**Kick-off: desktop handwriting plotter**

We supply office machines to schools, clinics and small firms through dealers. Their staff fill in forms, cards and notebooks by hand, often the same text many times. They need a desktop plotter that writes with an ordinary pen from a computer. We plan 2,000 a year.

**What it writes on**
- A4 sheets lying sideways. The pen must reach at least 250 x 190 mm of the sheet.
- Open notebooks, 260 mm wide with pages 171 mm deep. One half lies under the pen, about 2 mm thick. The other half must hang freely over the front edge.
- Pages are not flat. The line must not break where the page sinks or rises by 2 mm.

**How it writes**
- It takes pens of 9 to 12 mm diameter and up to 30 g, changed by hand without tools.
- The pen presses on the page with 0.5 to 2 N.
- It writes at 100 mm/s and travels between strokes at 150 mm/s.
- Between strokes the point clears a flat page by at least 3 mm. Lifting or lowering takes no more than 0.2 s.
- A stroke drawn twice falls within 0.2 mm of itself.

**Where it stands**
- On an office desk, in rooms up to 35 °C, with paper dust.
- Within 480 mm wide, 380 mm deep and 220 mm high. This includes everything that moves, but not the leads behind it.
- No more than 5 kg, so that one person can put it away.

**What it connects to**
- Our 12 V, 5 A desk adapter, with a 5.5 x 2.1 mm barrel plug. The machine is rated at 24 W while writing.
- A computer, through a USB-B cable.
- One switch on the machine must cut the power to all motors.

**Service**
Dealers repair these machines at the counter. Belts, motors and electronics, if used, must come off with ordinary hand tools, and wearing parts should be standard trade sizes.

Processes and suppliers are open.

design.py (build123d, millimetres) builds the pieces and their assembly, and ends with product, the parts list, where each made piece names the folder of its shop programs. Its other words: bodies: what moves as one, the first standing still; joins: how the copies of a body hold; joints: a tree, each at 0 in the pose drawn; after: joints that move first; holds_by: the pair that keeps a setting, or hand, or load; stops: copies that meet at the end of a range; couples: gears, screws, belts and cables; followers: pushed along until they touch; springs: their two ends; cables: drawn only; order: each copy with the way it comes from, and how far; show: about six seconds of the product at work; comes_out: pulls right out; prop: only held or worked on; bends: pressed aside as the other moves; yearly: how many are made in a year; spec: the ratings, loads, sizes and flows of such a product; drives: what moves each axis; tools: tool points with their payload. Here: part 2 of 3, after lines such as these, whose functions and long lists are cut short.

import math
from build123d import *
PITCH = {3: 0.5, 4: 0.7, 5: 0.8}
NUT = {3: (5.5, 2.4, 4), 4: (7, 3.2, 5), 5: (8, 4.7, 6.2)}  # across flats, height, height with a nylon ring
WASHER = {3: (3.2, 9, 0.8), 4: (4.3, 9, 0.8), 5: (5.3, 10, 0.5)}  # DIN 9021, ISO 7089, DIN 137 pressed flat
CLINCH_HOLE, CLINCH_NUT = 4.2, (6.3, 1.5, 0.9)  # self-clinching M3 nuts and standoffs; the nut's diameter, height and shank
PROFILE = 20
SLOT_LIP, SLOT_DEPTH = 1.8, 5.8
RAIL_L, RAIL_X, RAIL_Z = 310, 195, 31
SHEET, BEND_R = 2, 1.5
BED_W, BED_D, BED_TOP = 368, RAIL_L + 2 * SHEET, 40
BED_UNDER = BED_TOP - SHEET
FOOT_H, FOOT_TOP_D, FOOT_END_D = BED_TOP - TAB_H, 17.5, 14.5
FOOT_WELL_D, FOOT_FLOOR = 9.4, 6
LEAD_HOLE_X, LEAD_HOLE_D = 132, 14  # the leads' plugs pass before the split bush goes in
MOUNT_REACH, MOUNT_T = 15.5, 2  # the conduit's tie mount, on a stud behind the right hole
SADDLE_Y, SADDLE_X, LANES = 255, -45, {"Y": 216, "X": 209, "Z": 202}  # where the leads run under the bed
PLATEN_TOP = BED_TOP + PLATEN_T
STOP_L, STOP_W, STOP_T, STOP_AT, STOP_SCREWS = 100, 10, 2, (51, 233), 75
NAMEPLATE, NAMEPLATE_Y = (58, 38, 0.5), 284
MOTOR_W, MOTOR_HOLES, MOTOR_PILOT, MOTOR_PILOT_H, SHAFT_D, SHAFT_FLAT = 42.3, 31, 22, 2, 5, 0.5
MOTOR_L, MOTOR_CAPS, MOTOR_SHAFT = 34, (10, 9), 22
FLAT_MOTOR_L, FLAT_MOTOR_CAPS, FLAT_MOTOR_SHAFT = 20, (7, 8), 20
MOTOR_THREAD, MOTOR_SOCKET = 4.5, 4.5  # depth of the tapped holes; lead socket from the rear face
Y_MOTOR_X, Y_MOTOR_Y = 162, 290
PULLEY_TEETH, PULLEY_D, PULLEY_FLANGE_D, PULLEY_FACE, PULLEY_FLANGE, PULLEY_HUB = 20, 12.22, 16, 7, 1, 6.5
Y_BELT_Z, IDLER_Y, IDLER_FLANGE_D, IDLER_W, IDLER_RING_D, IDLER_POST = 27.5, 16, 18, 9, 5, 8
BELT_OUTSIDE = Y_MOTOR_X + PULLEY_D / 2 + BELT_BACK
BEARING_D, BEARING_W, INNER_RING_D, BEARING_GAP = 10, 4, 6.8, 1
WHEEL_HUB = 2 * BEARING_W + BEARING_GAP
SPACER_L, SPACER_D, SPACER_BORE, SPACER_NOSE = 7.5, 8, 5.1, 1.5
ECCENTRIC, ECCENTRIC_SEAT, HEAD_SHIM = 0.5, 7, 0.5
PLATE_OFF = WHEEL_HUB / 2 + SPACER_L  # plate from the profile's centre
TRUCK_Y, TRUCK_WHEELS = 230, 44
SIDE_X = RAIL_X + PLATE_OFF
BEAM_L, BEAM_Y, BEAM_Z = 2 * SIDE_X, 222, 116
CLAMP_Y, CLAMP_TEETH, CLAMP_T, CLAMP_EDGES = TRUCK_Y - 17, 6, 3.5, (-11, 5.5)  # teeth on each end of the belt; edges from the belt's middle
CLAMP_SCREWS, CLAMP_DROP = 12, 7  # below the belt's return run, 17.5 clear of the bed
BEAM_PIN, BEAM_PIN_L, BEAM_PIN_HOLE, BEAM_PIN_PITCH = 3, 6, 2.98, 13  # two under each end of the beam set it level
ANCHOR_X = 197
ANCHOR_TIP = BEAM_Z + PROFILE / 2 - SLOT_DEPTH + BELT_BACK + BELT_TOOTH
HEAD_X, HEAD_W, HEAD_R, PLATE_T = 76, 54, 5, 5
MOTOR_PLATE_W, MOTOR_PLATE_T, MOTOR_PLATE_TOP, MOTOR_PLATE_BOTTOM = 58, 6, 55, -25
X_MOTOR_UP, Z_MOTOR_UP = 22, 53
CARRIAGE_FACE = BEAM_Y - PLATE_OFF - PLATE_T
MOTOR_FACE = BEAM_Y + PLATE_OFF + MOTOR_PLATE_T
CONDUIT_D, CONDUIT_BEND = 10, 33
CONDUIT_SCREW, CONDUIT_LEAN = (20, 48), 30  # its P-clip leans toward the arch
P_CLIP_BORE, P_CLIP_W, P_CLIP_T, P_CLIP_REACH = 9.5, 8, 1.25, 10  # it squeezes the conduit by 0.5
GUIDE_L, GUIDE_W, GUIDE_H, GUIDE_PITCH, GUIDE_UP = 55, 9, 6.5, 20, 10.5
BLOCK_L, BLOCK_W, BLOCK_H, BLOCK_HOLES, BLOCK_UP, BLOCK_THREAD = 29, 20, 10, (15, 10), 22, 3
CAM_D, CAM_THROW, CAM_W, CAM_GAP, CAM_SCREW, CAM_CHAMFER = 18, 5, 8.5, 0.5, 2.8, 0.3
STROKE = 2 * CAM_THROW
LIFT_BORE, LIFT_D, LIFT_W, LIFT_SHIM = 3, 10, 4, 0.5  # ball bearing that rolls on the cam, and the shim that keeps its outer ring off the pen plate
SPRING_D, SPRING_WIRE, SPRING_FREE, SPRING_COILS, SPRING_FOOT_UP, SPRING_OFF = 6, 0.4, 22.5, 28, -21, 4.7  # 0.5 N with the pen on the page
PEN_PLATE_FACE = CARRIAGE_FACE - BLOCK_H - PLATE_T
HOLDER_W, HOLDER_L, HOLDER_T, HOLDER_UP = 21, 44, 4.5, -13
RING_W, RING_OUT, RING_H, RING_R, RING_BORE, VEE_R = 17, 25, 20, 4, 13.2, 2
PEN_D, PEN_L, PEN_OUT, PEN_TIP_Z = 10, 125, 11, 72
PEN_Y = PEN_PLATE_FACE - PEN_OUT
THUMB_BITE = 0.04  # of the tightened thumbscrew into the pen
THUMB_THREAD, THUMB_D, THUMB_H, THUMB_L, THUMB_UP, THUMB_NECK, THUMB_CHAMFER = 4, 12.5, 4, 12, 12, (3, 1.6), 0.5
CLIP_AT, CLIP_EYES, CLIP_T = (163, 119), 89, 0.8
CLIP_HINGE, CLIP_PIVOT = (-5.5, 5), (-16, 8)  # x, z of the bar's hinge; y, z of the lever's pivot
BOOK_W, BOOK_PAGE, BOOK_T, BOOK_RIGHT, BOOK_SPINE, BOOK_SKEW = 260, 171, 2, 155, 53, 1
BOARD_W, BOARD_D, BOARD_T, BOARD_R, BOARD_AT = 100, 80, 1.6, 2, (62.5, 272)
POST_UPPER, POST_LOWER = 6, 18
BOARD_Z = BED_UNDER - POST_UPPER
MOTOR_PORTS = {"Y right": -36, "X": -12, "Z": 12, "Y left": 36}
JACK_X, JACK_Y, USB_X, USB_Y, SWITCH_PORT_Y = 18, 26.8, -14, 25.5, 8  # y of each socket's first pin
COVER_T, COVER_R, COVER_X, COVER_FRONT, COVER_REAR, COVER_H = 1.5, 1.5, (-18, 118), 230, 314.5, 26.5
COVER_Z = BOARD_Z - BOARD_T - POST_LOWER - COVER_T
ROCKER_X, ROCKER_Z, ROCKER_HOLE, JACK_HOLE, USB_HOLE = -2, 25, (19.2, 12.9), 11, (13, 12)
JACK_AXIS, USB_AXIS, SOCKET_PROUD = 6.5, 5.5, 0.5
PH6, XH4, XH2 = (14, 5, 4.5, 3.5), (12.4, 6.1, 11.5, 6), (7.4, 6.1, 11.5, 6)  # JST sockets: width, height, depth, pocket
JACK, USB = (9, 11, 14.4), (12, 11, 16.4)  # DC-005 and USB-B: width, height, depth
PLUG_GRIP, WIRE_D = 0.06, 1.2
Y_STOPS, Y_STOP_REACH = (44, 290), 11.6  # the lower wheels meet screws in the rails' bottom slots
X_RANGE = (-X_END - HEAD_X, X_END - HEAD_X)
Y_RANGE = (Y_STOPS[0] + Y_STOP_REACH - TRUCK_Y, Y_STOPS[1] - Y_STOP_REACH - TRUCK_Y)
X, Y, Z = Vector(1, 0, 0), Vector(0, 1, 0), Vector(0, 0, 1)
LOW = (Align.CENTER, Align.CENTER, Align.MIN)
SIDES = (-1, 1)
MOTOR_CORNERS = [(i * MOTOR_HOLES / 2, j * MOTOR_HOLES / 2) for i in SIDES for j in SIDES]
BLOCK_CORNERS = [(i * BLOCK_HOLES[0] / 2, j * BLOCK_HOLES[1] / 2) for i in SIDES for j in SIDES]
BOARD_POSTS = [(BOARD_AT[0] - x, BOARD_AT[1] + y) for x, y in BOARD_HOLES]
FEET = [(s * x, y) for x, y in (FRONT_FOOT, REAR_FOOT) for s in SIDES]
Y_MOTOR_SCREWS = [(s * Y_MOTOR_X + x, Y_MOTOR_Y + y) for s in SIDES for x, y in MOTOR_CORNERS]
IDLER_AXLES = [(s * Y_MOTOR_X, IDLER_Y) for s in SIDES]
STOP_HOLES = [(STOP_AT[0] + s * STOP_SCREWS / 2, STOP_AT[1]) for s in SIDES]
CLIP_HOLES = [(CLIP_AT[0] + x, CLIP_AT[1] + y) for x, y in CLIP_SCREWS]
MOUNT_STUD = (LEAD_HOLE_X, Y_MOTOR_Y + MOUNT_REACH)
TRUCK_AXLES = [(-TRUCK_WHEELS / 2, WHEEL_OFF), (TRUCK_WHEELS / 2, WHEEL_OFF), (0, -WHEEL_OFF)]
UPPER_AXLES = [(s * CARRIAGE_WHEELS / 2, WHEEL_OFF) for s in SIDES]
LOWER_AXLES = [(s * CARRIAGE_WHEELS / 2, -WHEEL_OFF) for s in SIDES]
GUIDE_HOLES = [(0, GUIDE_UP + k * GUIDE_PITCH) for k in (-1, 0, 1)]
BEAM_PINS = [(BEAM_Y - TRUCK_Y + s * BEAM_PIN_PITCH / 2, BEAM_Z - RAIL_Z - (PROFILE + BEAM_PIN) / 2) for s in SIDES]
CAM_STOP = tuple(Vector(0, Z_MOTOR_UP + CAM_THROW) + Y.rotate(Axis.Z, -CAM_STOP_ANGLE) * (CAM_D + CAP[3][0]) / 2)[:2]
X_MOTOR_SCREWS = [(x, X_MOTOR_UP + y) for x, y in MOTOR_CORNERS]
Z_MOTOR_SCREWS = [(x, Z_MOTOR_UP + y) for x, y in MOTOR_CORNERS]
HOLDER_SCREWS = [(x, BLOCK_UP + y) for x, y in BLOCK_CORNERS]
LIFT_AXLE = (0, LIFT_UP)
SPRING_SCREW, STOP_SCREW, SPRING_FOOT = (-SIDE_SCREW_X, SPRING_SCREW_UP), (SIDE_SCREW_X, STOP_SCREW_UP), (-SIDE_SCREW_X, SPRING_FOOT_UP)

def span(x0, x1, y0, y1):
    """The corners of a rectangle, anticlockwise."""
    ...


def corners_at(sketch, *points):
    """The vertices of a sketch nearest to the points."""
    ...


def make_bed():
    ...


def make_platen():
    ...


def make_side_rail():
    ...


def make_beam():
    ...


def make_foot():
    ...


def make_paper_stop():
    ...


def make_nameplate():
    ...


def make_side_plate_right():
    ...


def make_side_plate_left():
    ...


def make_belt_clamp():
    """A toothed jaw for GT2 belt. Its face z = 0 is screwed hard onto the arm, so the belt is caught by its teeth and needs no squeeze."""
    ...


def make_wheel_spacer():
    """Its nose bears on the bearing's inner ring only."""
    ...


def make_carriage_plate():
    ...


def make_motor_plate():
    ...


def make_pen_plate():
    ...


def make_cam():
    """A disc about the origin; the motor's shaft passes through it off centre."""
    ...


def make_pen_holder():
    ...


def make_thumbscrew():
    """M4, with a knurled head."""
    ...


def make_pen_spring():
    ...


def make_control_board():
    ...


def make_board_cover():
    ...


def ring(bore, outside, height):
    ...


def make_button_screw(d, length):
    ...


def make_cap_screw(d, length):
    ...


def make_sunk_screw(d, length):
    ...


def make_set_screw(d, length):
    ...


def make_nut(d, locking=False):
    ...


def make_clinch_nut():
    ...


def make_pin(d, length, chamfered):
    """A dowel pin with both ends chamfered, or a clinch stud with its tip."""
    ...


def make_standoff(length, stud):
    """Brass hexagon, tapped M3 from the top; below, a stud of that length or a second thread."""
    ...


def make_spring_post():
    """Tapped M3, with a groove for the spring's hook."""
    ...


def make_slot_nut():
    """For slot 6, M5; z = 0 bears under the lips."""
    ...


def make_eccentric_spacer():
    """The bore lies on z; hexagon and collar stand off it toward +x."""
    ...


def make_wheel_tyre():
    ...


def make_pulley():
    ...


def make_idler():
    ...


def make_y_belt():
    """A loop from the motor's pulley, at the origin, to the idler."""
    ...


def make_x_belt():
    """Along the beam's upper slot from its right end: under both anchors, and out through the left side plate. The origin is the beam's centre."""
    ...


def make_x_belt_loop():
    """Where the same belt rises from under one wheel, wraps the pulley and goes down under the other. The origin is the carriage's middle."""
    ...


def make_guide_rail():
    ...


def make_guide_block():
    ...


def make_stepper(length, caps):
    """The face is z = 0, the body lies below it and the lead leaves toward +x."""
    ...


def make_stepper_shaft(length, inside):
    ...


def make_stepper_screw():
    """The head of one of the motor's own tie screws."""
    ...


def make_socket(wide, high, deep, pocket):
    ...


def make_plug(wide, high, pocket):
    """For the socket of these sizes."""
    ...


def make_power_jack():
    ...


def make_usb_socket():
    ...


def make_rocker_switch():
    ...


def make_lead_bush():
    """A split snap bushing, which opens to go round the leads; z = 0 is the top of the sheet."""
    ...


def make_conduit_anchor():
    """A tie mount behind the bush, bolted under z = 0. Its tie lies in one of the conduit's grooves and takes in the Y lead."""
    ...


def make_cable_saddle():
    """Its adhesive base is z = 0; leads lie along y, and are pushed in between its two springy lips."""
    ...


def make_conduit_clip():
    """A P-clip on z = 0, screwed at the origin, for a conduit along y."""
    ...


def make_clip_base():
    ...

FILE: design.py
def make_clip_lever():
    wire, coil = 1.4, 2.8
    with BuildPart() as lever:
        with BuildSketch(Plane.YZ.offset(6.1)):
            with Locations(CLIP_PIVOT):
                Circle(5)
            Polygon((CLIP_PIVOT[0], 3), (38, 12), (38, 16), (CLIP_PIVOT[0], 13), align=None)
            with Locations(CLIP_PIVOT):
                Circle(2.05, mode=Mode.SUBTRACT)
        extrude(amount=-1)
        top = Plane((0, CLIP_PIVOT[0], 13), x_dir=X, z_dir=(0, -3, 54))
        with BuildSketch(top) as lip:  # stiffening lip and thumb pad
            Polygon((6.1, 7), (6.1, 57), (-5, 57), (-5, 48), (2.5, 44), (2.5, 7), align=None)
            fillet(corners_at(lip, (6.1, 57), (-5, 57), (-5, 48), (2.5, 44)), 2.5)
        extrude(amount=-1)
        with BuildSketch(top):  # sunk panel of the pad
            with Locations((0.5, 52)):
                RectangleRounded(7, 6.5, 1.5)
        extrude(amount=-0.3, mode=Mode.SUBTRACT)
        with Locations(Plane.YZ):  # the spring that it winds up, and its leg on the pressure arm
            with Locations([(*CLIP_PIVOT, 4.8 - 1.25 * k) for k in range(8)]):
                Torus(coil, wire / 2)
        with BuildLine() as leg:
            FilletPolyline((-3.95, CLIP_PIVOT[0], CLIP_PIVOT[1] + coil), (-4.5, -3, 10.4), (-9, 0, 9.15), (-14, 0, 9.15), radius=2)
        with BuildSketch(leg.wire() ^ 0):
            Circle(0.62)
        sweep()
    return lever.part


def make_clip_bar():
    middle = -16
    with BuildPart() as bar:
        with BuildSketch(Plane.XY.offset(BOOK_T)):
            with Locations((middle, 0)):
                RectangleRounded(16, 194, 6)
        extrude(amount=CLIP_T)
        with BuildSketch(Plane.XY.offset(BOOK_T + CLIP_T)):  # rib
            with Locations((middle, 0)):
                RectangleRounded(11, 188, 5)
        extrude(amount=1.6)
        fillet(bar.edges().group_by(Axis.Z)[-1], 1.4)
        with BuildSketch(Plane.XZ) as arch:  # pressure arm, riveted on
            Polygon((middle - 8, BOOK_T + CLIP_T), (middle + 7, BOOK_T + CLIP_T), (middle + 7, 7.5), (middle - 6.5, 7.5), align=None)
            fillet(arch.vertices().group_by(Axis.Y)[-1], 2)
        extrude(amount=38, both=True)
        with BuildSketch(Plane.XY.offset(7.5)):
            with Locations((middle, 0)):
                SlotOverall(70, 7.5, rotation=90)
        extrude(amount=1)
        fillet(bar.edges().group_by(Axis.Z)[-1], 0.9)
        with Locations([(middle, s * 43, BOOK_T + CLIP_T + 1.6) for s in SIDES]):
            Cone(4, 2, 1.6, align=LOW)
        for s in SIDES:  # hinge straps
            with BuildSketch(Plane.XZ.offset(s * 34)):
                with Locations(CLIP_HINGE):
                    Circle(1.8)
                Polygon(span(middle + 6, CLIP_HINGE[0], CLIP_HINGE[1] + 0.8, CLIP_HINGE[1] + 1.8), align=None)
            extrude(amount=5.5, both=True)
        with BuildSketch(Plane.XZ):
            with Locations(CLIP_HINGE):
                Circle(1)
        extrude(amount=41, both=True)
    return bar.part


def turned(outline):
    with BuildPart() as part:
        with BuildSketch(Plane.XZ):
            Polygon(outline, align=None)
        revolve(axis=Axis.Z)
    return part.part


def make_pen_point():
    return turned([(0, 0), (0.3, 0), (0.9, 3), (1.3, 3.2), (3, 11), (0, 11)])


def make_pen_grip():
    ribs = [p for z in range(12, 24, 2) for p in ((4.6, z), (4.6, z + 1.2), (4.2, z + 1.6))]
    return turned([(0, 11), (4.1, 11), *ribs, (PEN_D / 2, 26), (PEN_D / 2, 79), (0, 79)])


def make_pen_barrel():
    r = PEN_D / 2
    return turned([(0, 79), (r, 79), (r, PEN_L - 8), (r - 0.3, PEN_L - 7.7), (r, PEN_L - 7.4), (r, PEN_L - 1), (r - 1, PEN_L), (2.5, PEN_L), (2.5, PEN_L - 3), (0, PEN_L - 3)])


def make_notebook():
    """Open at its spine, the origin: one half lies on the platen, the other hangs over the front edge."""
    with BuildPart() as book:
        with BuildSketch(Plane.YZ):
            with BuildLine() as leaves:
                FilletPolyline((BOOK_PAGE, BOOK_T / 2), (-BOOK_SPINE - 4, BOOK_T / 2), (-BOOK_SPINE - 70, 5 - PLATEN_TOP), (-BOOK_SPINE - 108, 1.5 - PLATEN_TOP), radius=[28, 120])
            trace(leaves.wire(), BOOK_T)
            Polygon((0, BOOK_T / 3), (3, BOOK_T), (-3, BOOK_T), align=None, mode=Mode.SUBTRACT)
        extrude(amount=-BOOK_W)
    return book.part


# ---------------------------------------------------------------- places

def at(point, axis=Z, across=None):
    """A place with the piece's z along axis and its x along across."""
    return Location(Plane(Vector(point), x_dir=across or (Y if abs(axis.X) > 0.5 else X), z_dir=axis))


def on_head(spot, y, axis=-Y, across=None):
    """A place on the carriage: spot is measured from the carriage's middle at the height of the beam's centre."""
    return at((HEAD_X + spot[0], y, BEAM_Z + spot[1]), axis, across)


TRUCK_HUBS = [at((s * RAIL_X, TRUCK_Y + y, RAIL_Z + z), s * X) for s in SIDES for y, z in TRUCK_AXLES]  # z toward the side plate
HEAD_HUBS = [on_head(spot, BEAM_Y, Y, X if spot[0] < 0 else -X) for spot in UPPER_AXLES + LOWER_AXLES]  # z toward the motor plate
HUBS = TRUCK_HUBS + HEAD_HUBS
ECCENTRIC_HUBS = [HUBS[k] for k in (0, 3, 8, 9)]
PLAIN_HUBS = [HUBS[k] for k in (1, 2, 4, 5, 6, 7)]
UPPER_HUBS, LOWER_HUBS = HEAD_HUBS[:2], HEAD_HUBS[2:]
FLIP = Rot(180, 0, 0)

Y_MOTORS = [at((s * Y_MOTOR_X, Y_MOTOR_Y, BED_TOP), -Z, -s * X) for s in SIDES]
X_MOTOR = on_head((0, X_MOTOR_UP), MOTOR_FACE)
Z_MOTOR = on_head((0, Z_MOTOR_UP), CARRIAGE_FACE + PLATE_T)
MOTORS = [(place, MOTOR_L) for place in (*Y_MOTORS, X_MOTOR)] + [(Z_MOTOR, FLAT_MOTOR_L)]
MOTOR_MOUTHS = [place * Pos(MOTOR_W / 2 + PH6[2], 0, MOTOR_SOCKET - length) * Rot(0, 90, 90) for place, length in MOTORS]
PULLEYS = [at((s * Y_MOTOR_X, Y_MOTOR_Y, Y_BELT_Z), -Z, -s * X) for s in SIDES] + [on_head((0, X_MOTOR_UP), BEAM_Y)]
PULLEY_SCREWS = [place * at(way * (SHAFT_D / 2 - flat + 4) - Z * (PULLEY_FACE + PULLEY_HUB) / 2, way) for place in PULLEYS for way, flat in ((X, SHAFT_FLAT), (Y, 0))]
IDLERS = [Pos(x, y, Y_BELT_Z) for x, y in IDLER_AXLES]
END_STOPS = [at((s * RAIL_X, y, RAIL_Z), -Z, Y) for y in Y_STOPS for s in SIDES]
CLAMPS = [at((s * BELT_OUTSIDE, CLAMP_Y, Y_BELT_Z), -s * X, -s * Y) for s in SIDES]
P_CLIP = on_head(CONDUIT_SCREW, MOTOR_FACE, Y, -X) * Rot(0, 0, -CONDUIT_LEAN)
BOARD = at((*BOARD_AT, BOARD_Z), -Z, -X)
PORT_MOUTHS = {name: BOARD * at((x, -BOARD_D / 2, BOARD_T + XH4[1] / 2), -Y, X) for name, x in MOTOR_PORTS.items()}
SWITCH_MOUTH = BOARD * at((BOARD_W / 2, SWITCH_PORT_Y, BOARD_T + XH2[1] / 2), X, Y)
ROCKER = at((ROCKER_X, COVER_REAR, ROCKER_Z), Y)
SADDLES = [*[Pos(s * LEAD_HOLE_X, SADDLE_Y, BED_UNDER) for s in SIDES], at((SADDLE_X, LANES["Y"], BED_UNDER), Z, Y)]
CLIP = Pos(*CLIP_AT, PLATEN_TOP)
PEN = Pos(HEAD_X, PEN_Y, PEN_TIP_Z)
THUMB = on_head((0, HOLDER_UP + THUMB_UP), PEN_Y - PEN_D / 2 + THUMB_BITE - THUMB_L)
SPRING_FROM = Vector(HEAD_X + SPRING_FOOT[0], CARRIAGE_FACE - SPRING_OFF, BEAM_Z + SPRING_FOOT_UP - (3 + SPRING_WIRE) / 2)

if __name__ == "__main__":
    side_rail, foot, belt_clamp, wheel_spacer = make_side_rail(), make_foot(), make_belt_clamp(), make_wheel_spacer()
    wheel_tyre, eccentric_spacer = make_wheel_tyre(), make_eccentric_spacer()
    outer_ring, inner_ring = ring(INNER_RING_D + 0.1, BEARING_D, BEARING_W), ring(5, INNER_RING_D, BEARING_W)
    bearing_shim, head_shim, eccentric_shim = ring(5, INNER_RING_D, BEARING_GAP), ring(5.1, INNER_RING_D, HEAD_SHIM), ring(5.1, INNER_RING_D, SPACER_NOSE)
    stepper, stepper_shaft, stepper_screw = make_stepper(MOTOR_L, MOTOR_CAPS), make_stepper_shaft(MOTOR_SHAFT, MOTOR_CAPS[0]), make_stepper_screw()
    pulley, idler, y_belt, slot_nut, lead_bush = make_pulley(), make_idler(), make_y_belt(), make_slot_nut(), make_lead_bush()
    motor_socket, motor_plug = make_socket(*PH6), make_plug(*PH6[:2], PH6[3])
    board_socket, board_plug = make_socket(*XH4), make_plug(*XH4[:2], XH4[3])
    upper_post, lower_post = make_standoff(POST_UPPER, 6), make_standoff(POST_LOWER, 0)
    button = {size: make_button_screw(*size) for size in ((3, 6), (3, 8), (3, 12), (3, 16), (3, 20), (4, 16), (5, 8), (5, 12), (5, 25), (5, 35), (5, 45))}
    cap_3x8, cap_3x12, sunk_3x10, set_3x4 = make_cap_screw(3, 8), make_cap_screw(3, 12), make_sunk_screw(3, 10), make_set_screw(3, 4)
    idler_ring, idler_post, clinch_nut, cable_saddle = ring(3, IDLER_RING_D, IDLER_W), ring(3, CLINCH_HOLE, IDLER_POST), make_clinch_nut(), make_cable_saddle()
    nut_3, nut_5, lock_nut, washer = make_nut(3), make_nut(5), {d: make_nut(d, True) for d in NUT}, {d: ring(*WASHER[d]) for d in WASHER}
    beam_pin = make_pin(BEAM_PIN, BEAM_PIN_L, 2)
    bearings = [hub * Pos(0, 0, z) for hub in HUBS for z in (-WHEEL_HUB / 2, BEARING_GAP / 2)]

    assembly = Compound(children=[
        Pos(0, 0, BED_UNDER) * make_bed(),  # Bed-1
        Pos(0, 0, BED_TOP) * make_platen(),  # Platen-1
        Pos(*STOP_AT, PLATEN_TOP) * make_paper_stop(),  # Paper stop-1
        *[at((x, y, BED_UNDER), -Z) * clinch_nut for x, y in STOP_HOLES + CLIP_HOLES],  # Clinch nut
        *[Pos(x, y, PLATEN_TOP + STOP_T) * button[3, 8] for x, y in STOP_HOLES],  # Paper stop screw
        Pos(BOARD_AT[0], NAMEPLATE_Y, BED_TOP) * make_nameplate(),  # Nameplate-1
        *[Pos(x, y, 0) * foot for x, y in FEET],  # Foot
        *[at((x, y, FOOT_H - FOOT_FLOOR), -Z) * washer[4] for x, y in FEET],  # Foot washer
        *[at((x, y, FOOT_H - FOOT_FLOOR - WASHER[4][2]), -Z) * button[4, 16] for x, y in FEET],  # Foot screw
        *[at((x, y, FOOT_H + SHEET), Z, Y) * lock_nut[4] for x, y in FEET],  # Foot nut
        *[at((s * RAIL_X, BED_D / 2, RAIL_Z), Y) * side_rail for s in SIDES],  # Side rail
        *[at((s * RAIL_X, y, RAIL_Z), way) * button[5, 12] for s in SIDES for y, way in ((0, -Y), (BED_D, Y))],  # Rail screw
        CLIP * make_clip_base(),  # Clip base-1
        CLIP * make_clip_lever(),  # Clip lever-1
        CLIP * make_clip_bar(),  # Clip bar-1
        *[Pos(x, y, PLATEN_TOP + CLIP_T) * button[3, 6] for x, y in CLIP_HOLES],  # Clip screw
        Pos(BOOK_RIGHT, BOOK_SPINE, PLATEN_TOP) * Rot(0, 0, BOOK_SKEW) * make_notebook(),  # Notebook-1

        *[place * stepper for place, _ in MOTORS[:3]],  # Stepper
        *[place * stepper_shaft for place, _ in MOTORS[:3]],  # Stepper shaft
        *[place * at((x, y, 2 - MOTOR_L), -Z) * stepper_screw for place, _ in MOTORS[:3] for x, y in MOTOR_CORNERS],  # Stepper tie screw
        *[mouth * motor_socket for mouth in MOTOR_MOUTHS[:3]],  # Stepper socket
        Z_MOTOR * make_stepper(FLAT_MOTOR_L, FLAT_MOTOR_CAPS),  # Pen stepper-1
        Z_MOTOR * Rot(0, 0, 90) * make_stepper_shaft(FLAT_MOTOR_SHAFT, FLAT_MOTOR_CAPS[0]),  # Pen stepper shaft-1
        *[Z_MOTOR * at((x, y, 2 - FLAT_MOTOR_L), -Z) * stepper_screw for x, y in MOTOR_CORNERS],  # Pen stepper tie screw
        MOTOR_MOUTHS[3] * motor_socket,  # Pen stepper socket-1
        *[mouth * motor_plug for mouth in MOTOR_MOUTHS],  # Motor plug
        *[at((x, y, BED_UNDER), -Z) * washer[3] for x, y in Y_MOTOR_SCREWS],  # Y motor washer
        *[at((x, y, BED_UNDER - WASHER[3][2]), -Z) * button[3, 6] for x, y in Y_MOTOR_SCREWS],  # Y motor screw
        *[place * pulley for place in PULLEYS],  # Pulley
        *[place * set_3x4 for place in PULLEY_SCREWS],  # Pulley set screw
        *[place * idler for place in IDLERS],  # Idler
        *[place * Pos(0, 0, -IDLER_W / 2) * idler_ring for place in IDLERS],  # Idler inner ring
        *[at((x, y, BED_TOP), -Z) * idler_post for x, y in IDLER_AXLES],  # Idler standoff
        *[place * at((0, 0, -IDLER_W / 2), -Z) * button[3, 16] for place in IDLERS],  # Idler screw
        *[at((s * Y_MOTOR_X, Y_MOTOR_Y, Y_BELT_Z), s * Z, s * X) * y_belt for s in SIDES],  # Y belt

        at((-SIDE_X, TRUCK_Y, RAIL_Z), X) * make_side_plate_left(),  # Side plate left-1
        at((SIDE_X, TRUCK_Y, RAIL_Z), X) * make_side_plate_right(),  # Side plate right-1
        *[place * belt_clamp for place in CLAMPS],  # Belt clamp
        *[place * Pos(s * CLAMP_SCREWS / 2, -CLAMP_DROP, CLAMP_T) * button[3, 6] for place in CLAMPS for s in SIDES],  # Belt clamp screw
        *[at((s * (SIDE_X + SHEET), TRUCK_Y + y, RAIL_Z + z), -s * X) * beam_pin for s in SIDES for y, z in BEAM_PINS],  # Beam pin
        at((0, BEAM_Y, BEAM_Z), X) * make_beam(),  # Beam-1
        *[at((s * (SIDE_X + SHEET), BEAM_Y, BEAM_Z), s * X) * button[5, 12] for s in SIDES],  # Beam screw
        at((0, BEAM_Y, BEAM_Z), -Y) * make_x_belt(),  # X belt-1
        on_head((0, 0), BEAM_Y) * make_x_belt_loop(),  # X belt loop-1
        *[Pos(s * ANCHOR_X, BEAM_Y, BEAM_Z + PROFILE / 2 - SLOT_LIP) * slot_nut for s in SIDES],  # Slot nut
        *[Pos(s * ANCHOR_X, BEAM_Y, ANCHOR_TIP + 8) * button[5, 8] for s in SIDES],  # Belt anchor screw
        *[place * Pos(0, 0, PROFILE / 2 - SLOT_LIP) * slot_nut for place in END_STOPS],  # Slot nut
        *[place * Pos(0, 0, PROFILE / 2 - SLOT_DEPTH + 8) * button[5, 8] for place in END_STOPS],  # End stop screw

        *[hub * wheel_tyre for hub in HUBS],  # Wheel tyre
        *[place * outer_ring for place in bearings],  # Wheel bearing outer ring
        *[place * inner_ring for place in bearings],  # Wheel bearing inner ring
        *[hub * Pos(0, 0, -BEARING_GAP / 2) * bearing_shim for hub in HUBS],  # Wheel bearing shim
        *[hub * Pos(0, 0, PLATE_OFF) * FLIP * eccentric_spacer for hub in ECCENTRIC_HUBS],  # Eccentric spacer
        *[hub * Pos(0, 0, WHEEL_HUB / 2) * eccentric_shim for hub in ECCENTRIC_HUBS],  # Eccentric shim
        *[hub * Pos(0, 0, PLATE_OFF) * FLIP * wheel_spacer for hub in PLAIN_HUBS],  # Wheel spacer
        *[hub * Pos(0, 0, -PLATE_OFF) * wheel_spacer for hub in HEAD_HUBS],  # Wheel spacer
        *[hub * Pos(0, 0, -WHEEL_HUB / 2) * FLIP * head_shim for hub in TRUCK_HUBS],  # Axle shim
        *[hub * Pos(0, 0, -WHEEL_HUB / 2 - HEAD_SHIM) * FLIP * button[5, 25] for hub in TRUCK_HUBS],  # Truck axle
        *[hub * Pos(0, 0, PLATE_OFF + SHEET) * washer[5] for hub in TRUCK_HUBS],  # Axle washer
        *[hub * Pos(0, 0, PLATE_OFF + SHEET + WASHER[5][2]) * nut_5 for hub in TRUCK_HUBS],  # Truck axle nut
        *[hub * Pos(0, 0, -PLATE_OFF - PLATE_T) * FLIP * washer[5] for hub in UPPER_HUBS],  # Axle washer
        *[hub * Pos(0, 0, -PLATE_OFF - PLATE_T - WASHER[5][2]) * FLIP * button[5, 35] for hub in UPPER_HUBS],  # Upper axle
        *[hub * Pos(0, 0, -PLATE_OFF - PLATE_T) * FLIP * button[5, 45] for hub in LOWER_HUBS],  # Lower axle
        *[hub * Pos(0, 0, PLATE_OFF + MOTOR_PLATE_T) * washer[5] for hub in LOWER_HUBS],  # Axle washer
        *[hub * Pos(0, 0, PLATE_OFF + MOTOR_PLATE_T + WASHER[5][2]) * lock_nut[5] for hub in LOWER_HUBS],  # Lower axle nut

        on_head((0, 0), CARRIAGE_FACE + PLATE_T) * make_carriage_plate(),  # Carriage plate-1
        on_head((0, 0), MOTOR_FACE) * make_motor_plate(),  # Motor plate-1
        *[on_head(spot, MOTOR_FACE - MOTOR_PLATE_T) * sunk_3x10 for spot in X_MOTOR_SCREWS],  # X motor screw
        *[on_head(spot, CARRIAGE_FACE) * button[3, 8] for spot in Z_MOTOR_SCREWS],  # Pen motor screw
        P_CLIP * make_conduit_clip(),  # Conduit clip-1
        P_CLIP * Pos(0, 0, 2 * P_CLIP_T) * button[3, 8],  # Conduit clip screw-1
        on_head((0, Z_MOTOR_UP + CAM_THROW), CARRIAGE_FACE - CAM_GAP) * make_cam(),  # Cam-1
        on_head((0, Z_MOTOR_UP + SHAFT_D / 2 - SHAFT_FLAT + 8), CARRIAGE_FACE - CAM_GAP - CAM_SCREW, Z) * make_set_screw(3, 8),  # Cam set screw-1
        on_head(CAM_STOP, CARRIAGE_FACE) * make_cap_screw(3, 4),  # Cam stop-1
        on_head((0, GUIDE_UP), CARRIAGE_FACE) * make_guide_rail(),  # Guide rail-1
        on_head((0, BLOCK_UP), CARRIAGE_FACE) * make_guide_block(),  # Guide block-1
        *[on_head(spot, CARRIAGE_FACE - 3) * cap_3x8 for spot in GUIDE_HOLES],  # Guide screw
        on_head(SPRING_FOOT, CARRIAGE_FACE - 7) * button[3, 12],  # Spring anchor-1
        on_head(SPRING_FOOT, CARRIAGE_FACE, -Y, Z) * nut_3,  # Spring anchor nut-1
        Pos(SPRING_FROM) * make_pen_spring(),  # Pen spring-1

        on_head((0, 0), PEN_PLATE_FACE + PLATE_T) * make_pen_plate(),  # Pen plate-1

        on_head(LIFT_AXLE, PEN_PLATE_FACE) * button[3, 12],  # Lift axle-1
        on_head(LIFT_AXLE, PEN_PLATE_FACE + PLATE_T, Y) * ring(3.1, 5, LIFT_SHIM),  # Lift shim-1
        on_head(LIFT_AXLE, PEN_PLATE_FACE + PLATE_T + LIFT_SHIM, Y) * ring(LIFT_BORE, LIFT_D, LIFT_W),  # Lift bearing-1
        on_head(LIFT_AXLE, PEN_PLATE_FACE + PLATE_T + LIFT_SHIM + LIFT_W, Y) * nut_3,  # Lift nut-1
        on_head(SPRING_SCREW, PEN_PLATE_FACE) * button[3, 12],  # Spring screw-1
        on_head(STOP_SCREW, PEN_PLATE_FACE) * button[3, 20],  # Stop screw-1
        on_head(SPRING_SCREW, PEN_PLATE_FACE + PLATE_T, Y) * make_spring_post(),  # Spring post-1
        on_head(STOP_SCREW, PEN_PLATE_FACE + PLATE_T, Y, Z) * nut_3,  # Stop nut-1
        Pos(HEAD_X, PEN_PLATE_FACE, BEAM_Z + HOLDER_UP) * make_pen_holder(),  # Pen holder-1
        *[on_head(spot, PEN_PLATE_FACE - HOLDER_T) * cap_3x12 for spot in HOLDER_SCREWS],  # Holder screw
        THUMB * make_thumbscrew(),  # Thumbscrew-1
        PEN * make_pen_barrel(),  # Pen barrel-1
        PEN * make_pen_grip(),  # Pen grip-1
        PEN * make_pen_point(),  # Pen point-1

        BOARD * make_control_board(),  # Control board-1
        *[Pos(x, y, BED_TOP) * button[3, 6] for x, y in BOARD_POSTS],  # Board screw
        *[Pos(x, y, BOARD_Z) * upper_post for x, y in BOARD_POSTS],  # Upper standoff
        *[Pos(x, y, COVER_Z + COVER_T) * lower_post for x, y in BOARD_POSTS],  # Lower standoff
        *[mouth * board_socket for mouth in PORT_MOUTHS.values()],  # Motor port
        *[mouth * board_plug for mouth in PORT_MOUTHS.values()],  # Motor port plug
        SWITCH_MOUTH * make_socket(*XH2),  # Switch port-1
        SWITCH_MOUTH * make_plug(*XH2[:2], XH2[3]),  # Switch port plug-1
        BOARD * at((JACK_X, BOARD_D / 2 + SOCKET_PROUD, BOARD_T + JACK[1] / 2), Y, -X) * make_power_jack(),  # Power jack-1
        BOARD * at((USB_X, BOARD_D / 2 + SOCKET_PROUD, BOARD_T + USB_AXIS), Y, -X) * make_usb_socket(),  # USB socket-1
        Pos(0, 0, COVER_Z) * make_board_cover(),  # Board cover-1
        *[at((x, y, COVER_Z), -Z) * button[3, 6] for x, y in BOARD_POSTS],  # Cover screw
        ROCKER * make_rocker_switch(),  # Power switch-1
        *[Pos(s * LEAD_HOLE_X, Y_MOTOR_Y, BED_TOP) * lead_bush for s in SIDES],  # Lead bush
        Pos(LEAD_HOLE_X, Y_MOTOR_Y, BED_UNDER) * make_conduit_anchor(),  # Conduit anchor-1
        at((*MOUNT_STUD, BED_TOP), -Z) * make_pin(3, 10, 1),  # Conduit anchor stud-1
        at((*MOUNT_STUD, BED_UNDER - MOUNT_T), -Z) * lock_nut[3],  # Conduit anchor nut-1
        *[place * cable_saddle for place in SADDLES],  # Cable saddle
    ])


# ---------------------------------------------------------------- the product

def named(piece, *numbers):
    return [f"{piece}-{n}" for n in numbers]


def first(piece, count):
    return named(piece, *range(1, count + 1))


def point(place, *offset):
    return tuple(round(v, 3) for v in (place * Pos(*offset or (0, 0, 0))).position)


def way(place, local=Z):
    return tuple(round(v, 3) for v in (place * Pos(local)).position - place.position)


def thread(d, start, end, male=False):
    return {"male": male, "d": d, "pitch": PITCH[d], "from": list(start), "to": list(end)}


def wheel_outside(k):
    return [f"Wheel tyre-{k}", *named("Wheel bearing outer ring", 2 * k - 1, 2 * k)]


def wheel_inside(k):
    return [f"Wheel bearing shim-{k}", *named("Wheel bearing inner ring", 2 * k - 1, 2 * k)]


def stepper_case(k):
    return [f"Stepper-{k}", f"Stepper socket-{k}", *named("Stepper tie screw", *range(4 * k - 3, 4 * k + 1))]


def pulley_set(k):
    return [f"Pulley-{k}", *named("Pulley set screw", 2 * k - 1, 2 * k)]


def put(copies, side=None, travel=None, **more):
    return {"put": [copies] if isinstance(copies, str) else list(copies), **({"from": list(side), "travel": travel} if side else {}), **more}


def stepper_steps(k, shaft, flat, round_side):
    """A motor with its pulley."""
    return [put(stepper_case(k) + [f"Stepper shaft-{k}"]), put(f"Pulley-{k}", shaft, 25),
            put(f"Pulley set screw-{2 * k - 1}", flat, 10), put(f"Pulley set screw-{2 * k}", round_side, 10)]


def axle_steps(n, spacers, s):
    """A truck's wheel and its spacers, threaded on their axle."""
    parts = [f"Axle shim-{n}", wheel_outside(n) + wheel_inside(n), *spacers]
    return [{"group": f"axle {n}", "steps": [put(f"Truck axle-{n}"), *[put(part, s * X, 30) for part in parts]]}, put(f"@axle {n}", -s * X, 10)]


def truck_steps(k, name, s):
    """A side plate with its wheels, rolled onto its rail between the end stops."""
    wheels = range(3 * k - 2, 3 * k + 1)
    spacers = [[f"Eccentric shim-{k}", f"Eccentric spacer-{k}"], [f"Wheel spacer-{2 * k - 1}"], [f"Wheel spacer-{2 * k}"]]
    return [put(f"Side plate {name}-1"), put(named("Beam pin", 2 * k - 1, 2 * k), -s * X, 10),
            *[step for n, stack in zip(wheels, spacers) for step in axle_steps(n, stack, s)],
            put(named("Axle washer", *wheels), s * X, 12), put(named("Truck axle nut", *wheels), s * X, 12),
            put(f"Side rail-{k}", -Y, 280), put(f"Slot nut-{k + 2}", -Y, 55), put(f"Slot nut-{k + 4}", Y, 35), put(named("End stop screw", k, k + 2), -Z, 12)]


def belt_steps(k, s):
    """With the motor slid forward, the belt's ends are pressed into the clamp, and the clamp is screwed to the arm; the motor then draws it tight."""
    return [put(f"Y belt-{k}", in_place="threaded"), put(f"Belt clamp-{k}", path=[list(-s * X * 3), list(-Z * 30)]), put(named("Belt clamp screw", 2 * k - 1, 2 * k), -s * X, 15)]


PEN_STEPPER_CASE = ["Pen stepper-1", "Pen stepper socket-1", *first("Pen stepper tie screw", 4)]
PEN_PARTS = ["Pen barrel-1", "Pen grip-1", "Pen point-1"]
WHEEL_JOINTS = [f"wheel {k}" for k in range(1, len(HUBS) + 1)]
ROTORS = ["left Y rotor", "right Y rotor", "X rotor"]
IDLER_JOINTS = ["left idler", "right idler"]

STEPPER = "NEMA 17 stepper motor 17HS3401, 1.8 deg, 1.3 A, 0.28 N m, for a 12 V driver"
FLAT_STEPPER = "NEMA 17 flat stepper motor 17HS08, 1.8 deg, 1 A, 0.13 N m, shaft 5 x 20, for a 12 V driver"
WHEEL = "mini V wheel 15.2 x 8.8 with two MR105ZZ ball bearings"
IDLER = "GT2 idler pulley, 20 teeth, on ball bearings, bore 3"
GUIDE = "MGN9C miniature linear guide, rail 55 long"
LEVER_CLIP = "lever clip with a 194 mm pressure bar, nickel plated"
X_BELT = "GT2 toothed belt, 6 wide, cut to 445, glass cord"
GEL_PEN = "gel pen 0.5"
BLACK, BRIGHT, ZINC, WHITE, ANODISED, POWDER = "blackened steel", "stainless steel", "zinc steel", "white plastic", "#17181d anodised", "#1b1d25 paint"
MOTOR_THREADS = [thread(3, (x, y, 0), (x, y, -MOTOR_THREAD)) for x, y in MOTOR_CORNERS]
HUB_Z = -(PULLEY_FACE + PULLEY_HUB) / 2

# Supply: 12 V from a 5 A desk adapter at the power jack, through a self-resetting fuse and the rocker switch (two wires). The switch is the stop: it cuts all drivers.
# Rails: 12 V for the four TMC2226 drivers, 1.8 A in writing and 2.1 A at most; 5 V, 50 mA, from the regulator for the controller and the USB bridge. The fuse holds 3 A, and 2.4 A at 50 C.
# Motors: each has a driver of its own, set to 0.8 A, and a port on the board; four 26 AWG wires run to it, and the left Y lead has one coil crossed.
# There are no brakes, encoders, sensors or fans. At each start the controller turns the cam back 300 degrees, more than the 296 that it is free to turn, so that it stalls on its stop; it counts from there.
# While a pen is set, the controller holds the cam at PEN_DOWN, and the pen is let down onto the page. It stops the pen at x 135, short of the clip's bar.
# The head is pushed to its starting corner by hand; the two rear end stops square the gantry.
# The leads come with both plugs on: they are laid into the saddles, the split bushes and the slit conduit from the side. The Y leads rise through the bushes beside their motors.
# The conduit is cut to 490, and the far front corner takes 445 with bends of R30; the rest hangs in a loop behind the bed
WIRES = (-1.5, -0.5, 0.5, 1.5)  # a lead's wires, in pitches from its middle
# JST PH, 6 ways: each motor's windings lie between ways 1 and 3 and between 4 and 6, and ways 2 and 5 stay empty
PH_PITCH, STRAIGHT_WAYS, CROSSED_WAYS = 2, (1, 3, 4, 6), (3, 1, 4, 6)  # the ways that a port's pins 1 to 4 reach
CONDUIT_UP, CONDUIT_OUT = Vector(way(P_CLIP, Y)), Vector(way(P_CLIP, -X))
CONDUIT_HELD = Vector(point(P_CLIP, -P_CLIP_REACH, P_CLIP_W / 2, P_CLIP_BORE / 2 + P_CLIP_T))
CONDUIT_END = CONDUIT_HELD - CONDUIT_UP * (P_CLIP_W + 3)
CONDUIT_START = Vector(LEAD_HOLE_X, Y_MOTOR_Y + 0.8, BED_UNDER - 5)
LEAD_Z = BOARD_Z - BOARD_T - XH4[1] / 2


def cable(d, finish, *through):
    return {"d": d, "finish": finish, "through": [[body, tuple(Vector(p)), tuple(Vector(w).normalized())] for body, p, w in through]}


def pin(mouth, offset):
    """Where a wire leaves a plug."""
    return Vector(point(mouth, offset, 0, 1.5))


def motor_pin(motor, k, ways=STRAIGHT_WAYS):
    """Where a wire leaves its way of a motor's plug."""
    return pin(MOTOR_MOUTHS[motor], PH_PITCH * (ways[WIRES.index(k)] - sum(ways) / len(ways)))


def to_port(name, k, s):
    """Under the bed: forward from the bush on side s through its saddle, each lead in a layer of its own, across in its lane, and back into its port."""
    end, x = pin(PORT_MOUTHS[name], 2.5 * s * k), s * (LEAD_HOLE_X + 1.4 * k)
    lane, z = LANES[name[0]] - 1.4 * k, LEAD_Z + 1.5 * list(LANES).index(name[0])
    return [("base", (x, SADDLE_Y + 4, z), -Y), ("base", (x, lane + 18, z), -Y), ("base", (s * (LEAD_HOLE_X - 18), lane, z), -s * X),
            ("base", (end.X + s * 12, lane, z), -s * X), ("base", end, Y)]


def y_lead(k, s):
    start, reach = motor_pin(s > 0, k, STRAIGHT_WAYS if s > 0 else CROSSED_WAYS), 14 if s > 0 else 20
    x, y = s * LEAD_HOLE_X + 1.25 * k, Y_MOTOR_Y - 4.9
    return cable(WIRE_D, WHITE, ("base", start, -s * X), ("base", (s * (LEAD_HOLE_X - reach) + 1.3 * k, Y_MOTOR_Y - 6, 59), -Z), ("base", (x, y, BED_TOP + 1), -Z),
                 ("base", (x, y, BED_UNDER - 5), -Z), *to_port("Y right" if s > 0 else "Y left", s * k, s))


def head_lead(k, motor, low, side):
    """From a motor on the carriage, round in a loop and up into the conduit."""
    start, end = motor_pin(motor, k), CONDUIT_END + CONDUIT_OUT * (1.25 * k) + Y * side
    if start.Z > end.Z:
        loop = [("carriage", (end.X + 7 + 1.3 * k, start.Y + 3, end.Z - 6), -Z), ("carriage", (end.X + 5, end.Y - 8, low - 1.3 * k), Y)]
    else:
        loop = [("carriage", (end.X + 7 + 1.3 * k, start.Y - 9, start.Z + 1), -Y)]
    return cable(WIRE_D, WHITE, ("carriage", start, X), *loop, ("carriage", end, CONDUIT_UP))


def port_lead(k, name, side):
    """From the conduit's lower end to the board."""
    return cable(WIRE_D, WHITE, ("base", CONDUIT_START + X * (1.25 * k) + Y * side, -Z), *to_port(name, k, 1))


def conduit():
    """Up through the bush, back and to the left in a loop, then over the carriage and down into its clip."""
    def bent(start, heading, toward, degrees):
        c, s = math.cos(math.radians(degrees)), math.sin(math.radians(degrees))
        return start + (heading * s + toward * (1 - c)) * CONDUIT_BEND, heading * c + toward * s

    rise = [bent(CONDUIT_START + Z * 3, Z, Vector(-2, 1).normalized(), a) for a in (0, 35, 70, 105)]
    arch = [bent(CONDUIT_HELD, CONDUIT_UP, -CONDUIT_OUT, a) for a in (60, 30, 0)]
    return cable(CONDUIT_D, "black plastic", ("base", CONDUIT_START, Z), *[("base", p, w) for p, w in rise], ("base", (4, 360, 27), (-1, -0.25, 0)),
                 ("carriage", (HEAD_X - 33, CONDUIT_HELD.Y, 183), X + 0.5 * Z), *[("carriage", p, -w) for p, w in arch], ("carriage", CONDUIT_END, -CONDUIT_UP))


CABLES = [
    conduit(),
    *[y_lead(k, s) for s in SIDES for k in WIRES],
    *[head_lead(k, 2, 0, 0.8) for k in WIRES], *[head_lead(k, 3, 134, -0.8) for k in WIRES],
    *[port_lead(k, "X", -0.8) for k in WIRES], *[port_lead(k, "Z", 0.8) for k in WIRES],
    *[cable(1.6, "red plastic", ("base", pin(SWITCH_MOUTH, 1.25 * s), -X), ("base", point(ROCKER, -3.5 * s, 0, -17.1), Y)) for s in SIDES],
]

TOP_SPEED, WRITING_SPEED = 167, 110  # mm a second
PEN_SET, PEN_DOWN, PEN_UP = -23.03, 90, 47  # the pen let down in its holder; the cam's angle from its stop with the point on the page, and 4 above it
STROKES = [[(-150, 20), (-120, 20)], [(-135, 35), (-135, 5), (-150, -15)], [(-135, 5), (-118, -15)], [(-100, -60), (20, -60)]]


def glide(start, end, **more):
    return {"move": {"X": end[0], "Y": end[1], **more}, "seconds": round(math.dist(start, end) / WRITING_SPEED, 2)}


def writing():
    """For each stroke: travel, lower the pen, draw, lift. Then back to the start."""
    moves, here = [], (0, 0)
    for stroke in STROKES:
        moves += [glide(here, stroke[0], cam=PEN_UP), {"move": {"cam": PEN_DOWN}, "seconds": 0.1}]
        moves += [*map(glide, stroke, stroke[1:]), {"move": {"cam": PEN_UP}, "seconds": 0.1}]
        here = stroke[-1]
    return [*moves, glide(here, (0, 0), cam=0)]


product = {
    "name": "A4 handwriting plotter",
    "yearly": 2000,
    "pieces": {
        "Bed": {"folder": "bed", "material": "steel DC01", "finish": POWDER},
        "Platen": {"folder": "platen", "material": "aluminium 5052-H32", "finish": "#1b1d25 anodised"},
        "Paper stop": {"folder": "paper_stop", "material": "acrylic", "finish": "black plastic"},
        "Nameplate": {"folder": "nameplate", "material": "aluminium 5052-H32", "finish": ANODISED},
        "Foot": {"folder": "foot", "material": "rubber NR", "finish": "black rubber"},
        "Side rail": {"folder": "side_rail", "material": "aluminium 6063-T6", "finish": ANODISED},
        "Beam": {"folder": "beam", "material": "aluminium 6063-T6", "finish": ANODISED},
        "Side plate left": {"folder": "side_plate_left", "material": "steel DC01", "finish": POWDER},
        "Side plate right": {"folder": "side_plate_right", "material": "steel DC01", "finish": POWDER},
        "Belt clamp": {"folder": "belt_clamp", "material": "PA6-GF30", "finish": "black plastic"},
        "Wheel spacer": {"folder": "wheel_spacer", "material": "aluminium 6061-T6", "finish": ANODISED},
        "Carriage plate": {"folder": "carriage_plate", "material": "aluminium 5052-H32", "finish": ANODISED},
        "Motor plate": {"folder": "motor_plate", "material": "aluminium 5052-H32", "finish": ANODISED},
        "Pen plate": {"folder": "pen_plate", "material": "acrylic", "finish": "black plastic"},
        "Cam": {"folder": "cam", "material": "brass C360", "finish": "brass"},
        "Pen holder": {"folder": "pen_holder", "material": "aluminium 6063-T6", "finish": ANODISED,
                       "threads": [thread(4, (0, -RING_OUT, THUMB_UP), (0, -PEN_OUT - 8, THUMB_UP))]},
        "Thumbscrew": {"folder": "thumbscrew", "material": "brass C360", "finish": "nickel", "threads": [thread(4, (0, 0, -THUMB_NECK[1]), (0, 0, -THUMB_L), True)]},
        "Pen spring": {"folder": "pen_spring", "material": "spring steel", "finish": "steel"},
        "Control board": {"folder": "control_board", "material": "FR4", "finish": "green plastic"},
        "Board cover": {"folder": "board_cover", "material": "steel DC01", "finish": POWDER},

        "Stepper": {"bought": STEPPER, "material": "steel", "finish": "black paint", "grams": 215, "threads": MOTOR_THREADS},
        "Stepper shaft": {"bought": STEPPER, "material": "steel", "finish": "steel", "grams": 4.7},
        "Stepper tie screw": {"bought": STEPPER, "material": "steel", "finish": ZINC, "grams": 0.3},
        "Stepper socket": {"bought": STEPPER, "material": "PA6", "finish": WHITE, "grams": 0.5},
        "Pen stepper": {"bought": FLAT_STEPPER, "material": "steel", "finish": "black paint", "grams": 135, "threads": MOTOR_THREADS},
        "Pen stepper shaft": {"bought": FLAT_STEPPER, "material": "steel", "finish": "steel", "grams": 3},
        "Pen stepper tie screw": {"bought": FLAT_STEPPER, "material": "steel", "finish": ZINC, "grams": 0.3},
        "Pen stepper socket": {"bought": FLAT_STEPPER, "material": "PA6", "finish": WHITE, "grams": 0.5},
        "Pulley": {"bought": "GT2 timing pulley, 20 teeth, bore 5", "material": "aluminium", "finish": "aluminium", "grams": 5,
                   "threads": [thread(3, w * SHAFT_D / 2 + Z * HUB_Z, w * PULLEY_FLANGE_D / 2 + Z * HUB_Z) for w in (X, Y)]},
        "Idler": {"bought": IDLER, "material": "aluminium", "finish": ANODISED, "grams": 4},
        "Idler inner ring": {"bought": IDLER, "material": "steel", "finish": "steel", "grams": 1},
        "Y belt": {"bought": "GT2 toothed belt, 6 wide, cut to 588, glass cord", "material": "rubber", "finish": "black rubber", "grams": 5},
        "X belt": {"bought": X_BELT, "material": "rubber", "finish": "black rubber", "grams": 3.5},
        "X belt loop": {"bought": X_BELT, "material": "rubber", "finish": "black rubber", "grams": 0.5},
        "Wheel tyre": {"bought": WHEEL, "material": "acetal (POM)", "finish": "black plastic", "grams": 1.2},
        "Wheel bearing outer ring": {"bought": WHEEL, "material": "steel", "finish": "steel", "grams": 0.8},
        "Wheel bearing inner ring": {"bought": WHEEL, "material": "steel", "finish": "steel", "grams": 0.5},
        "Wheel bearing shim": {"bought": WHEEL, "material": "steel", "finish": "steel", "grams": 0.1},
        "Eccentric spacer": {"bought": "eccentric spacer for mini V wheels, 6 high, 8 across flats, bore 5", "material": "stainless steel 303", "finish": BRIGHT, "grams": 2},
        "Eccentric shim": {"bought": "precision shim 5 x 6.8 x 1.5", "material": "steel", "finish": "steel", "grams": 0.2},
        "Axle shim": {"bought": "precision shim 5 x 6.8 x 0.5", "material": "steel", "finish": "steel", "grams": 0.06},
        "Lift bearing": {"bought": "ball bearing 623ZZ, 3 x 10 x 4", "material": "steel", "finish": "steel", "grams": 1.6},
        "Lift shim": {"bought": "precision shim 3 x 5 x 0.5", "material": "steel", "finish": "steel", "grams": 0.05},
        "Guide rail": {"bought": GUIDE, "material": "steel", "finish": "steel", "grams": 21},
        "Guide block": {"bought": GUIDE, "material": "steel", "finish": "steel", "grams": 16,
                        "threads": [thread(3, (x, y, BLOCK_H), (x, y, BLOCK_H - BLOCK_THREAD)) for x, y in BLOCK_CORNERS]},
        "Spring post": {"bought": "post for tension springs, grooved, tapped M3", "material": "stainless steel 303", "finish": BRIGHT, "grams": 0.6,
                        "threads": [thread(3, (0, 0, 0), (0, 0, 8.4))]},
        "Slot nut": {"bought": "T-slot nut M5 for slot 6", "material": "steel", "finish": "nickel", "grams": 2, "threads": [thread(5, (0, 0, 1.5), (0, 0, -2.3))]},
        "Clip base": {"bought": LEVER_CLIP, "material": "steel", "finish": "chrome", "grams": 16},
        "Clip lever": {"bought": LEVER_CLIP, "material": "steel", "finish": "chrome", "grams": 6},
        "Clip bar": {"bought": LEVER_CLIP, "material": "steel", "finish": "chrome", "grams": 32},
        "Pen barrel": {"bought": GEL_PEN, "material": "PS", "finish": "#cfd9ea plastic", "grams": 4, "prop": True},
        "Pen grip": {"bought": GEL_PEN, "material": "PS", "finish": "#66799e plastic", "grams": 5, "prop": True},
        "Pen point": {"bought": GEL_PEN, "material": "steel", "finish": "chrome", "grams": 1, "prop": True},
        "Notebook": {"bought": "ruled notebook 260 x 171", "material": "paper", "finish": "white paper", "grams": 130, "prop": True},

        "Motor plug": {"bought": "JST PH plug, 6 ways", "material": "PA6", "finish": WHITE, "grams": 0.4},
        "Motor port": {"bought": "JST XH socket S4B-XH-A, 3 A", "material": "PA6", "finish": WHITE, "grams": 0.8},
        "Motor port plug": {"bought": "JST XH plug, 4 ways", "material": "PA6", "finish": WHITE, "grams": 0.4},
        "Switch port": {"bought": "JST XH socket S2B-XH-A, 3 A", "material": "PA6", "finish": WHITE, "grams": 0.5},
        "Switch port plug": {"bought": "JST XH plug, 2 ways", "material": "PA6", "finish": WHITE, "grams": 0.3},
        "Power jack": {"bought": "DC-005 barrel socket 5.5 x 2.1, 12 V 5 A", "material": "PBT-GF30", "finish": "black plastic", "grams": 2},
        "USB socket": {"bought": "USB-B socket, right angle", "material": "steel", "finish": "nickel", "grams": 3},
        "Power switch": {"bought": "SWITCH rocker"},
        "Lead bush": {"bought": "split snap bushing (grommet) for a 14 mm hole", "material": "PA6", "finish": "black plastic", "grams": 0.3},
        "Conduit clip": {"bought": "P-clip cable clamp 9.5", "material": "PA6", "finish": "black plastic", "grams": 0.6},
        "Upper standoff": {"bought": "hexagon standoff M3 x 6, male-female", "material": "brass", "finish": "brass", "grams": 0.9,
                           "threads": [thread(3, (0, 0, POST_UPPER), (0, 0, POST_UPPER - 5)), thread(3, (0, 0, 0), (0, 0, -6), True)]},
        "Conduit anchor": {"bought": "cable tie mount for an M3 screw, with its tie", "material": "PA6", "finish": "black plastic", "grams": 0.6},
        "Cable saddle": {"bought": "self-adhesive cable saddle 16 x 16, with a push-in gate", "material": "PA6", "finish": "black plastic", "grams": 0.8},
        "Y motor washer": {"bought": "large washer DIN 9021 M3, 3.2 x 9 x 0.8", "material": "steel", "finish": ZINC, "grams": 0.35},
        "Lower standoff": {"bought": "hexagon standoff M3 x 18, female", "material": "brass", "finish": "brass", "grams": 1.9,
                           "threads": [thread(3, (0, 0, POST_LOWER), (0, 0, 0))]},

        # Screws that have no lock nut or spring washer carry a nylon locking patch
        **{name: {"bought": size, "finish": finish} for name, size, finish in [
            ("Clip screw", "ISO7380 M3x6", BLACK), ("Board screw", "ISO7380 M3x6", BLACK), ("Cover screw", "ISO7380 M3x6", BLACK), ("Y motor screw", "ISO7380 M3x6", BLACK),
            ("Paper stop screw", "ISO7380 M3x8", BLACK), ("Pen motor screw", "ISO7380 M3x8", BLACK), ("Conduit clip screw", "ISO7380 M3x8", BLACK),
            ("Belt clamp screw", "ISO7380 M3x6", BLACK), ("Lift axle", "ISO7380 M3x12", BLACK), ("Spring anchor", "ISO7380 M3x12", BRIGHT),
            ("Spring screw", "ISO7380 M3x12", BRIGHT), ("Idler screw", "ISO7380 M3x16", BLACK), ("Stop screw", "ISO7380 M3x20", BLACK), ("Foot screw", "ISO7380 M4x16", BLACK),
            ("Belt anchor screw", "ISO7380 M5x8", BRIGHT), ("End stop screw", "ISO7380 M5x8", BLACK), ("Rail screw", "ISO7380 M5x12", BRIGHT),
            ("Beam screw", "ISO7380 M5x12", BRIGHT), ("Truck axle", "ISO7380 M5x25", BRIGHT), ("Upper axle", "ISO7380 M5x35", BRIGHT), ("Lower axle", "ISO7380 M5x45", BRIGHT),
            ("X motor screw", "ISO10642 M3x10", BLACK), ("Guide screw", "ISO4762 M3x8", BLACK), ("Holder screw", "ISO4762 M3x12", BLACK),
            ("Pulley set screw", "ISO4026 M3x4", BLACK), ("Cam set screw", "ISO4026 M3x8", BLACK), ("Cam stop", "ISO4762 M3x4", BLACK), ("Beam pin", "ISO2338 3x6", BLACK),
            ("Spring anchor nut", "ISO4032 M3", BRIGHT), ("Stop nut", "ISO4032 M3", BRIGHT), ("Lift nut", "ISO4032 M3", BRIGHT), ("Truck axle nut", "ISO4032 M5", ZINC),
            ("Conduit anchor stud", "STUD M3x10", BLACK), ("Conduit anchor nut", "ISO10511 M3", ZINC), ("Foot nut", "ISO10511 M4", ZINC), ("Lower axle nut", "ISO7040 M5", ZINC),
            ("Clinch nut", "CLINCH M3", ZINC), ("Idler standoff", "STANDOFF M3x8", ZINC), ("Foot washer", "ISO7089 M4", ZINC), ("Axle washer", "DIN137 M5", ZINC)]},
    },
    "bodies": {
        "base": ["Bed-1"],
        "gantry": ["Side plate left-1", "Side plate right-1", "Beam-1", "X belt-1", *first("Beam screw", 2), *first("Belt clamp", 2), *first("Belt clamp screw", 4),
                   *first("Beam pin", 4), *first("Slot nut", 2), *first("Belt anchor screw", 2), *first("Eccentric spacer", 2), *first("Eccentric shim", 2),
                   *first("Wheel spacer", 4), *first("Axle shim", 6), *first("Truck axle", 6), *first("Axle washer", 6), *first("Truck axle nut", 6),
                   *[c for k in range(1, 7) for c in wheel_inside(k)]],
        "carriage": ["Carriage plate-1", "Motor plate-1", *stepper_case(3), *PEN_STEPPER_CASE, *named("Motor plug", 3, 4), *first("X motor screw", 4),
                     *first("Pen motor screw", 4), "Conduit clip-1", "Conduit clip screw-1", "Cam stop-1", "Guide rail-1", *first("Guide screw", 3), "Spring anchor-1",
                     "Spring anchor nut-1", "Pen spring-1", *named("Eccentric spacer", 3, 4), *named("Wheel spacer", *range(5, 11)), *first("Upper axle", 2),
                     *first("Lower axle", 2), *named("Axle washer", *range(7, 11)), *first("Lower axle nut", 2), *named("Eccentric shim", 3, 4), "X belt loop-1",
                     *[c for k in range(7, 11) for c in wheel_inside(k)]],
        "pen slide": ["Pen plate-1", "Guide block-1", "Lift axle-1", "Lift shim-1", "Lift bearing-1", "Lift nut-1", "Spring screw-1", "Stop screw-1", "Spring post-1", "Stop nut-1",
                      "Pen holder-1", *first("Holder screw", 4)],
        "cam": ["Cam-1", "Cam set screw-1", "Pen stepper shaft-1"],
        "thumbscrew": ["Thumbscrew-1"],
        "pen": PEN_PARTS,
        "clip lever": ["Clip lever-1"],
        "clip bar": ["Clip bar-1"],
        **{name: [f"Stepper shaft-{k}", *pulley_set(k)] for k, name in enumerate(ROTORS, 1)},
        **{name: [f"Idler-{k}"] for k, name in enumerate(IDLER_JOINTS, 1)},
        **{name: wheel_outside(k) for k, name in enumerate(WHEEL_JOINTS, 1)},
    },
    "joins": [
        *[[part, "Bed-1", "glue"] for part in ("Platen-1", "Nameplate-1", *first("Cable saddle", 3))],  # acrylic adhesive film, which takes up unlike expansion
        *[[part, "Bed-1", "press"] for part in (*first("Clinch nut", 5), *first("Idler standoff", 2), "Conduit anchor stud-1")],  # clinched: the sheet flows into an undercut
        *[[pin, f"Side plate {side}-1", "press"] for pin, side in zip(first("Beam pin", 4), ("left", "left", "right", "right"))],
        ["Notebook-1", "Platen-1", "rests"], ["Power switch-1", "Board cover-1", "snap"],
        *[[bush, "Bed-1", "snap"] for bush in first("Lead bush", 2)],
        *[[part, "Control board-1", "solder"] for part in (*first("Motor port", 4), "Switch port-1", "Power jack-1", "USB socket-1")],
        # Plugs are pushed in by hand and held by their ribs and contacts
        *[[plug, socket, "press"] for plug, socket in zip((*first("Motor plug", 4), *first("Motor port plug", 4), "Switch port plug-1"),
                                                          (*first("Stepper socket", 3), "Pen stepper socket-1", *first("Motor port", 4), "Switch port-1"))],
    ],
    "joints": [
        {"name": "Y", "type": "slide", "on": "base", "moves": "gantry", "at": [0, TRUCK_Y, RAIL_Z], "axis": [0, 1, 0], "range": Y_RANGE},
        {"name": "X", "type": "slide", "on": "gantry", "moves": "carriage", "at": [HEAD_X, BEAM_Y, BEAM_Z], "axis": [1, 0, 0], "range": X_RANGE},
        {"name": "Z", "type": "slide", "on": "carriage", "moves": "pen slide", "at": point(on_head((0, BLOCK_UP), CARRIAGE_FACE - GUIDE_H)), "axis": [0, 0, 1], "range": [-STROKE, 0]},
        # 0 is the cam's stop, with the pen right up; the controller uses the half turn from there
        {"name": "cam", "type": "hinge", "on": "carriage", "moves": "cam", "at": point(Z_MOTOR), "axis": way(Z_MOTOR), "range": [0, 180]},
        *[{"name": name, "type": "hinge", "on": on, "moves": name, "at": point(place), "axis": way(place)}
          for name, on, place in zip(ROTORS + IDLER_JOINTS + WHEEL_JOINTS, ["base", "base", "carriage", "base", "base"] + 6 * ["gantry"] + 4 * ["carriage"], PULLEYS + IDLERS + HUBS)],
        # The range ends on this 10 mm pen; the screw goes 2.4 further in on a pen of 8
        {"name": "thumbscrew", "type": "screw", "on": "pen slide", "moves": "thumbscrew", "at": point(THUMB), "axis": [0, 1, 0], "pitch": PITCH[4], "range": [-13 * 360, 0], "comes_out": True},
        {"name": "pen", "type": "slide", "on": "pen slide", "moves": "pen", "at": point(PEN, 0, 0, 40), "axis": [0, 0, 1], "range": [PLATEN_TOP + BOOK_T - PEN_TIP_Z, 55],
         "comes_out": True, "after": {"thumbscrew": -360}, "holds_by": ["Thumbscrew-1", "Pen grip-1"]},
        {"name": "clip lever", "type": "hinge", "on": "base", "moves": "clip lever", "at": point(CLIP, 0, *CLIP_PIVOT), "axis": [1, 0, 0], "range": [0, 80], "holds_by": ["Clip base-1", "Clip lever-1"]},
        {"name": "clip bar", "type": "hinge", "on": "base", "moves": "clip bar", "at": point(CLIP, CLIP_HINGE[0], 0, CLIP_HINGE[1]), "axis": [0, 1, 0], "range": [0, 30],
         "after": {"clip lever": 80}, "holds_by": ["Clip base-1", "Clip bar-1"]},
    ],
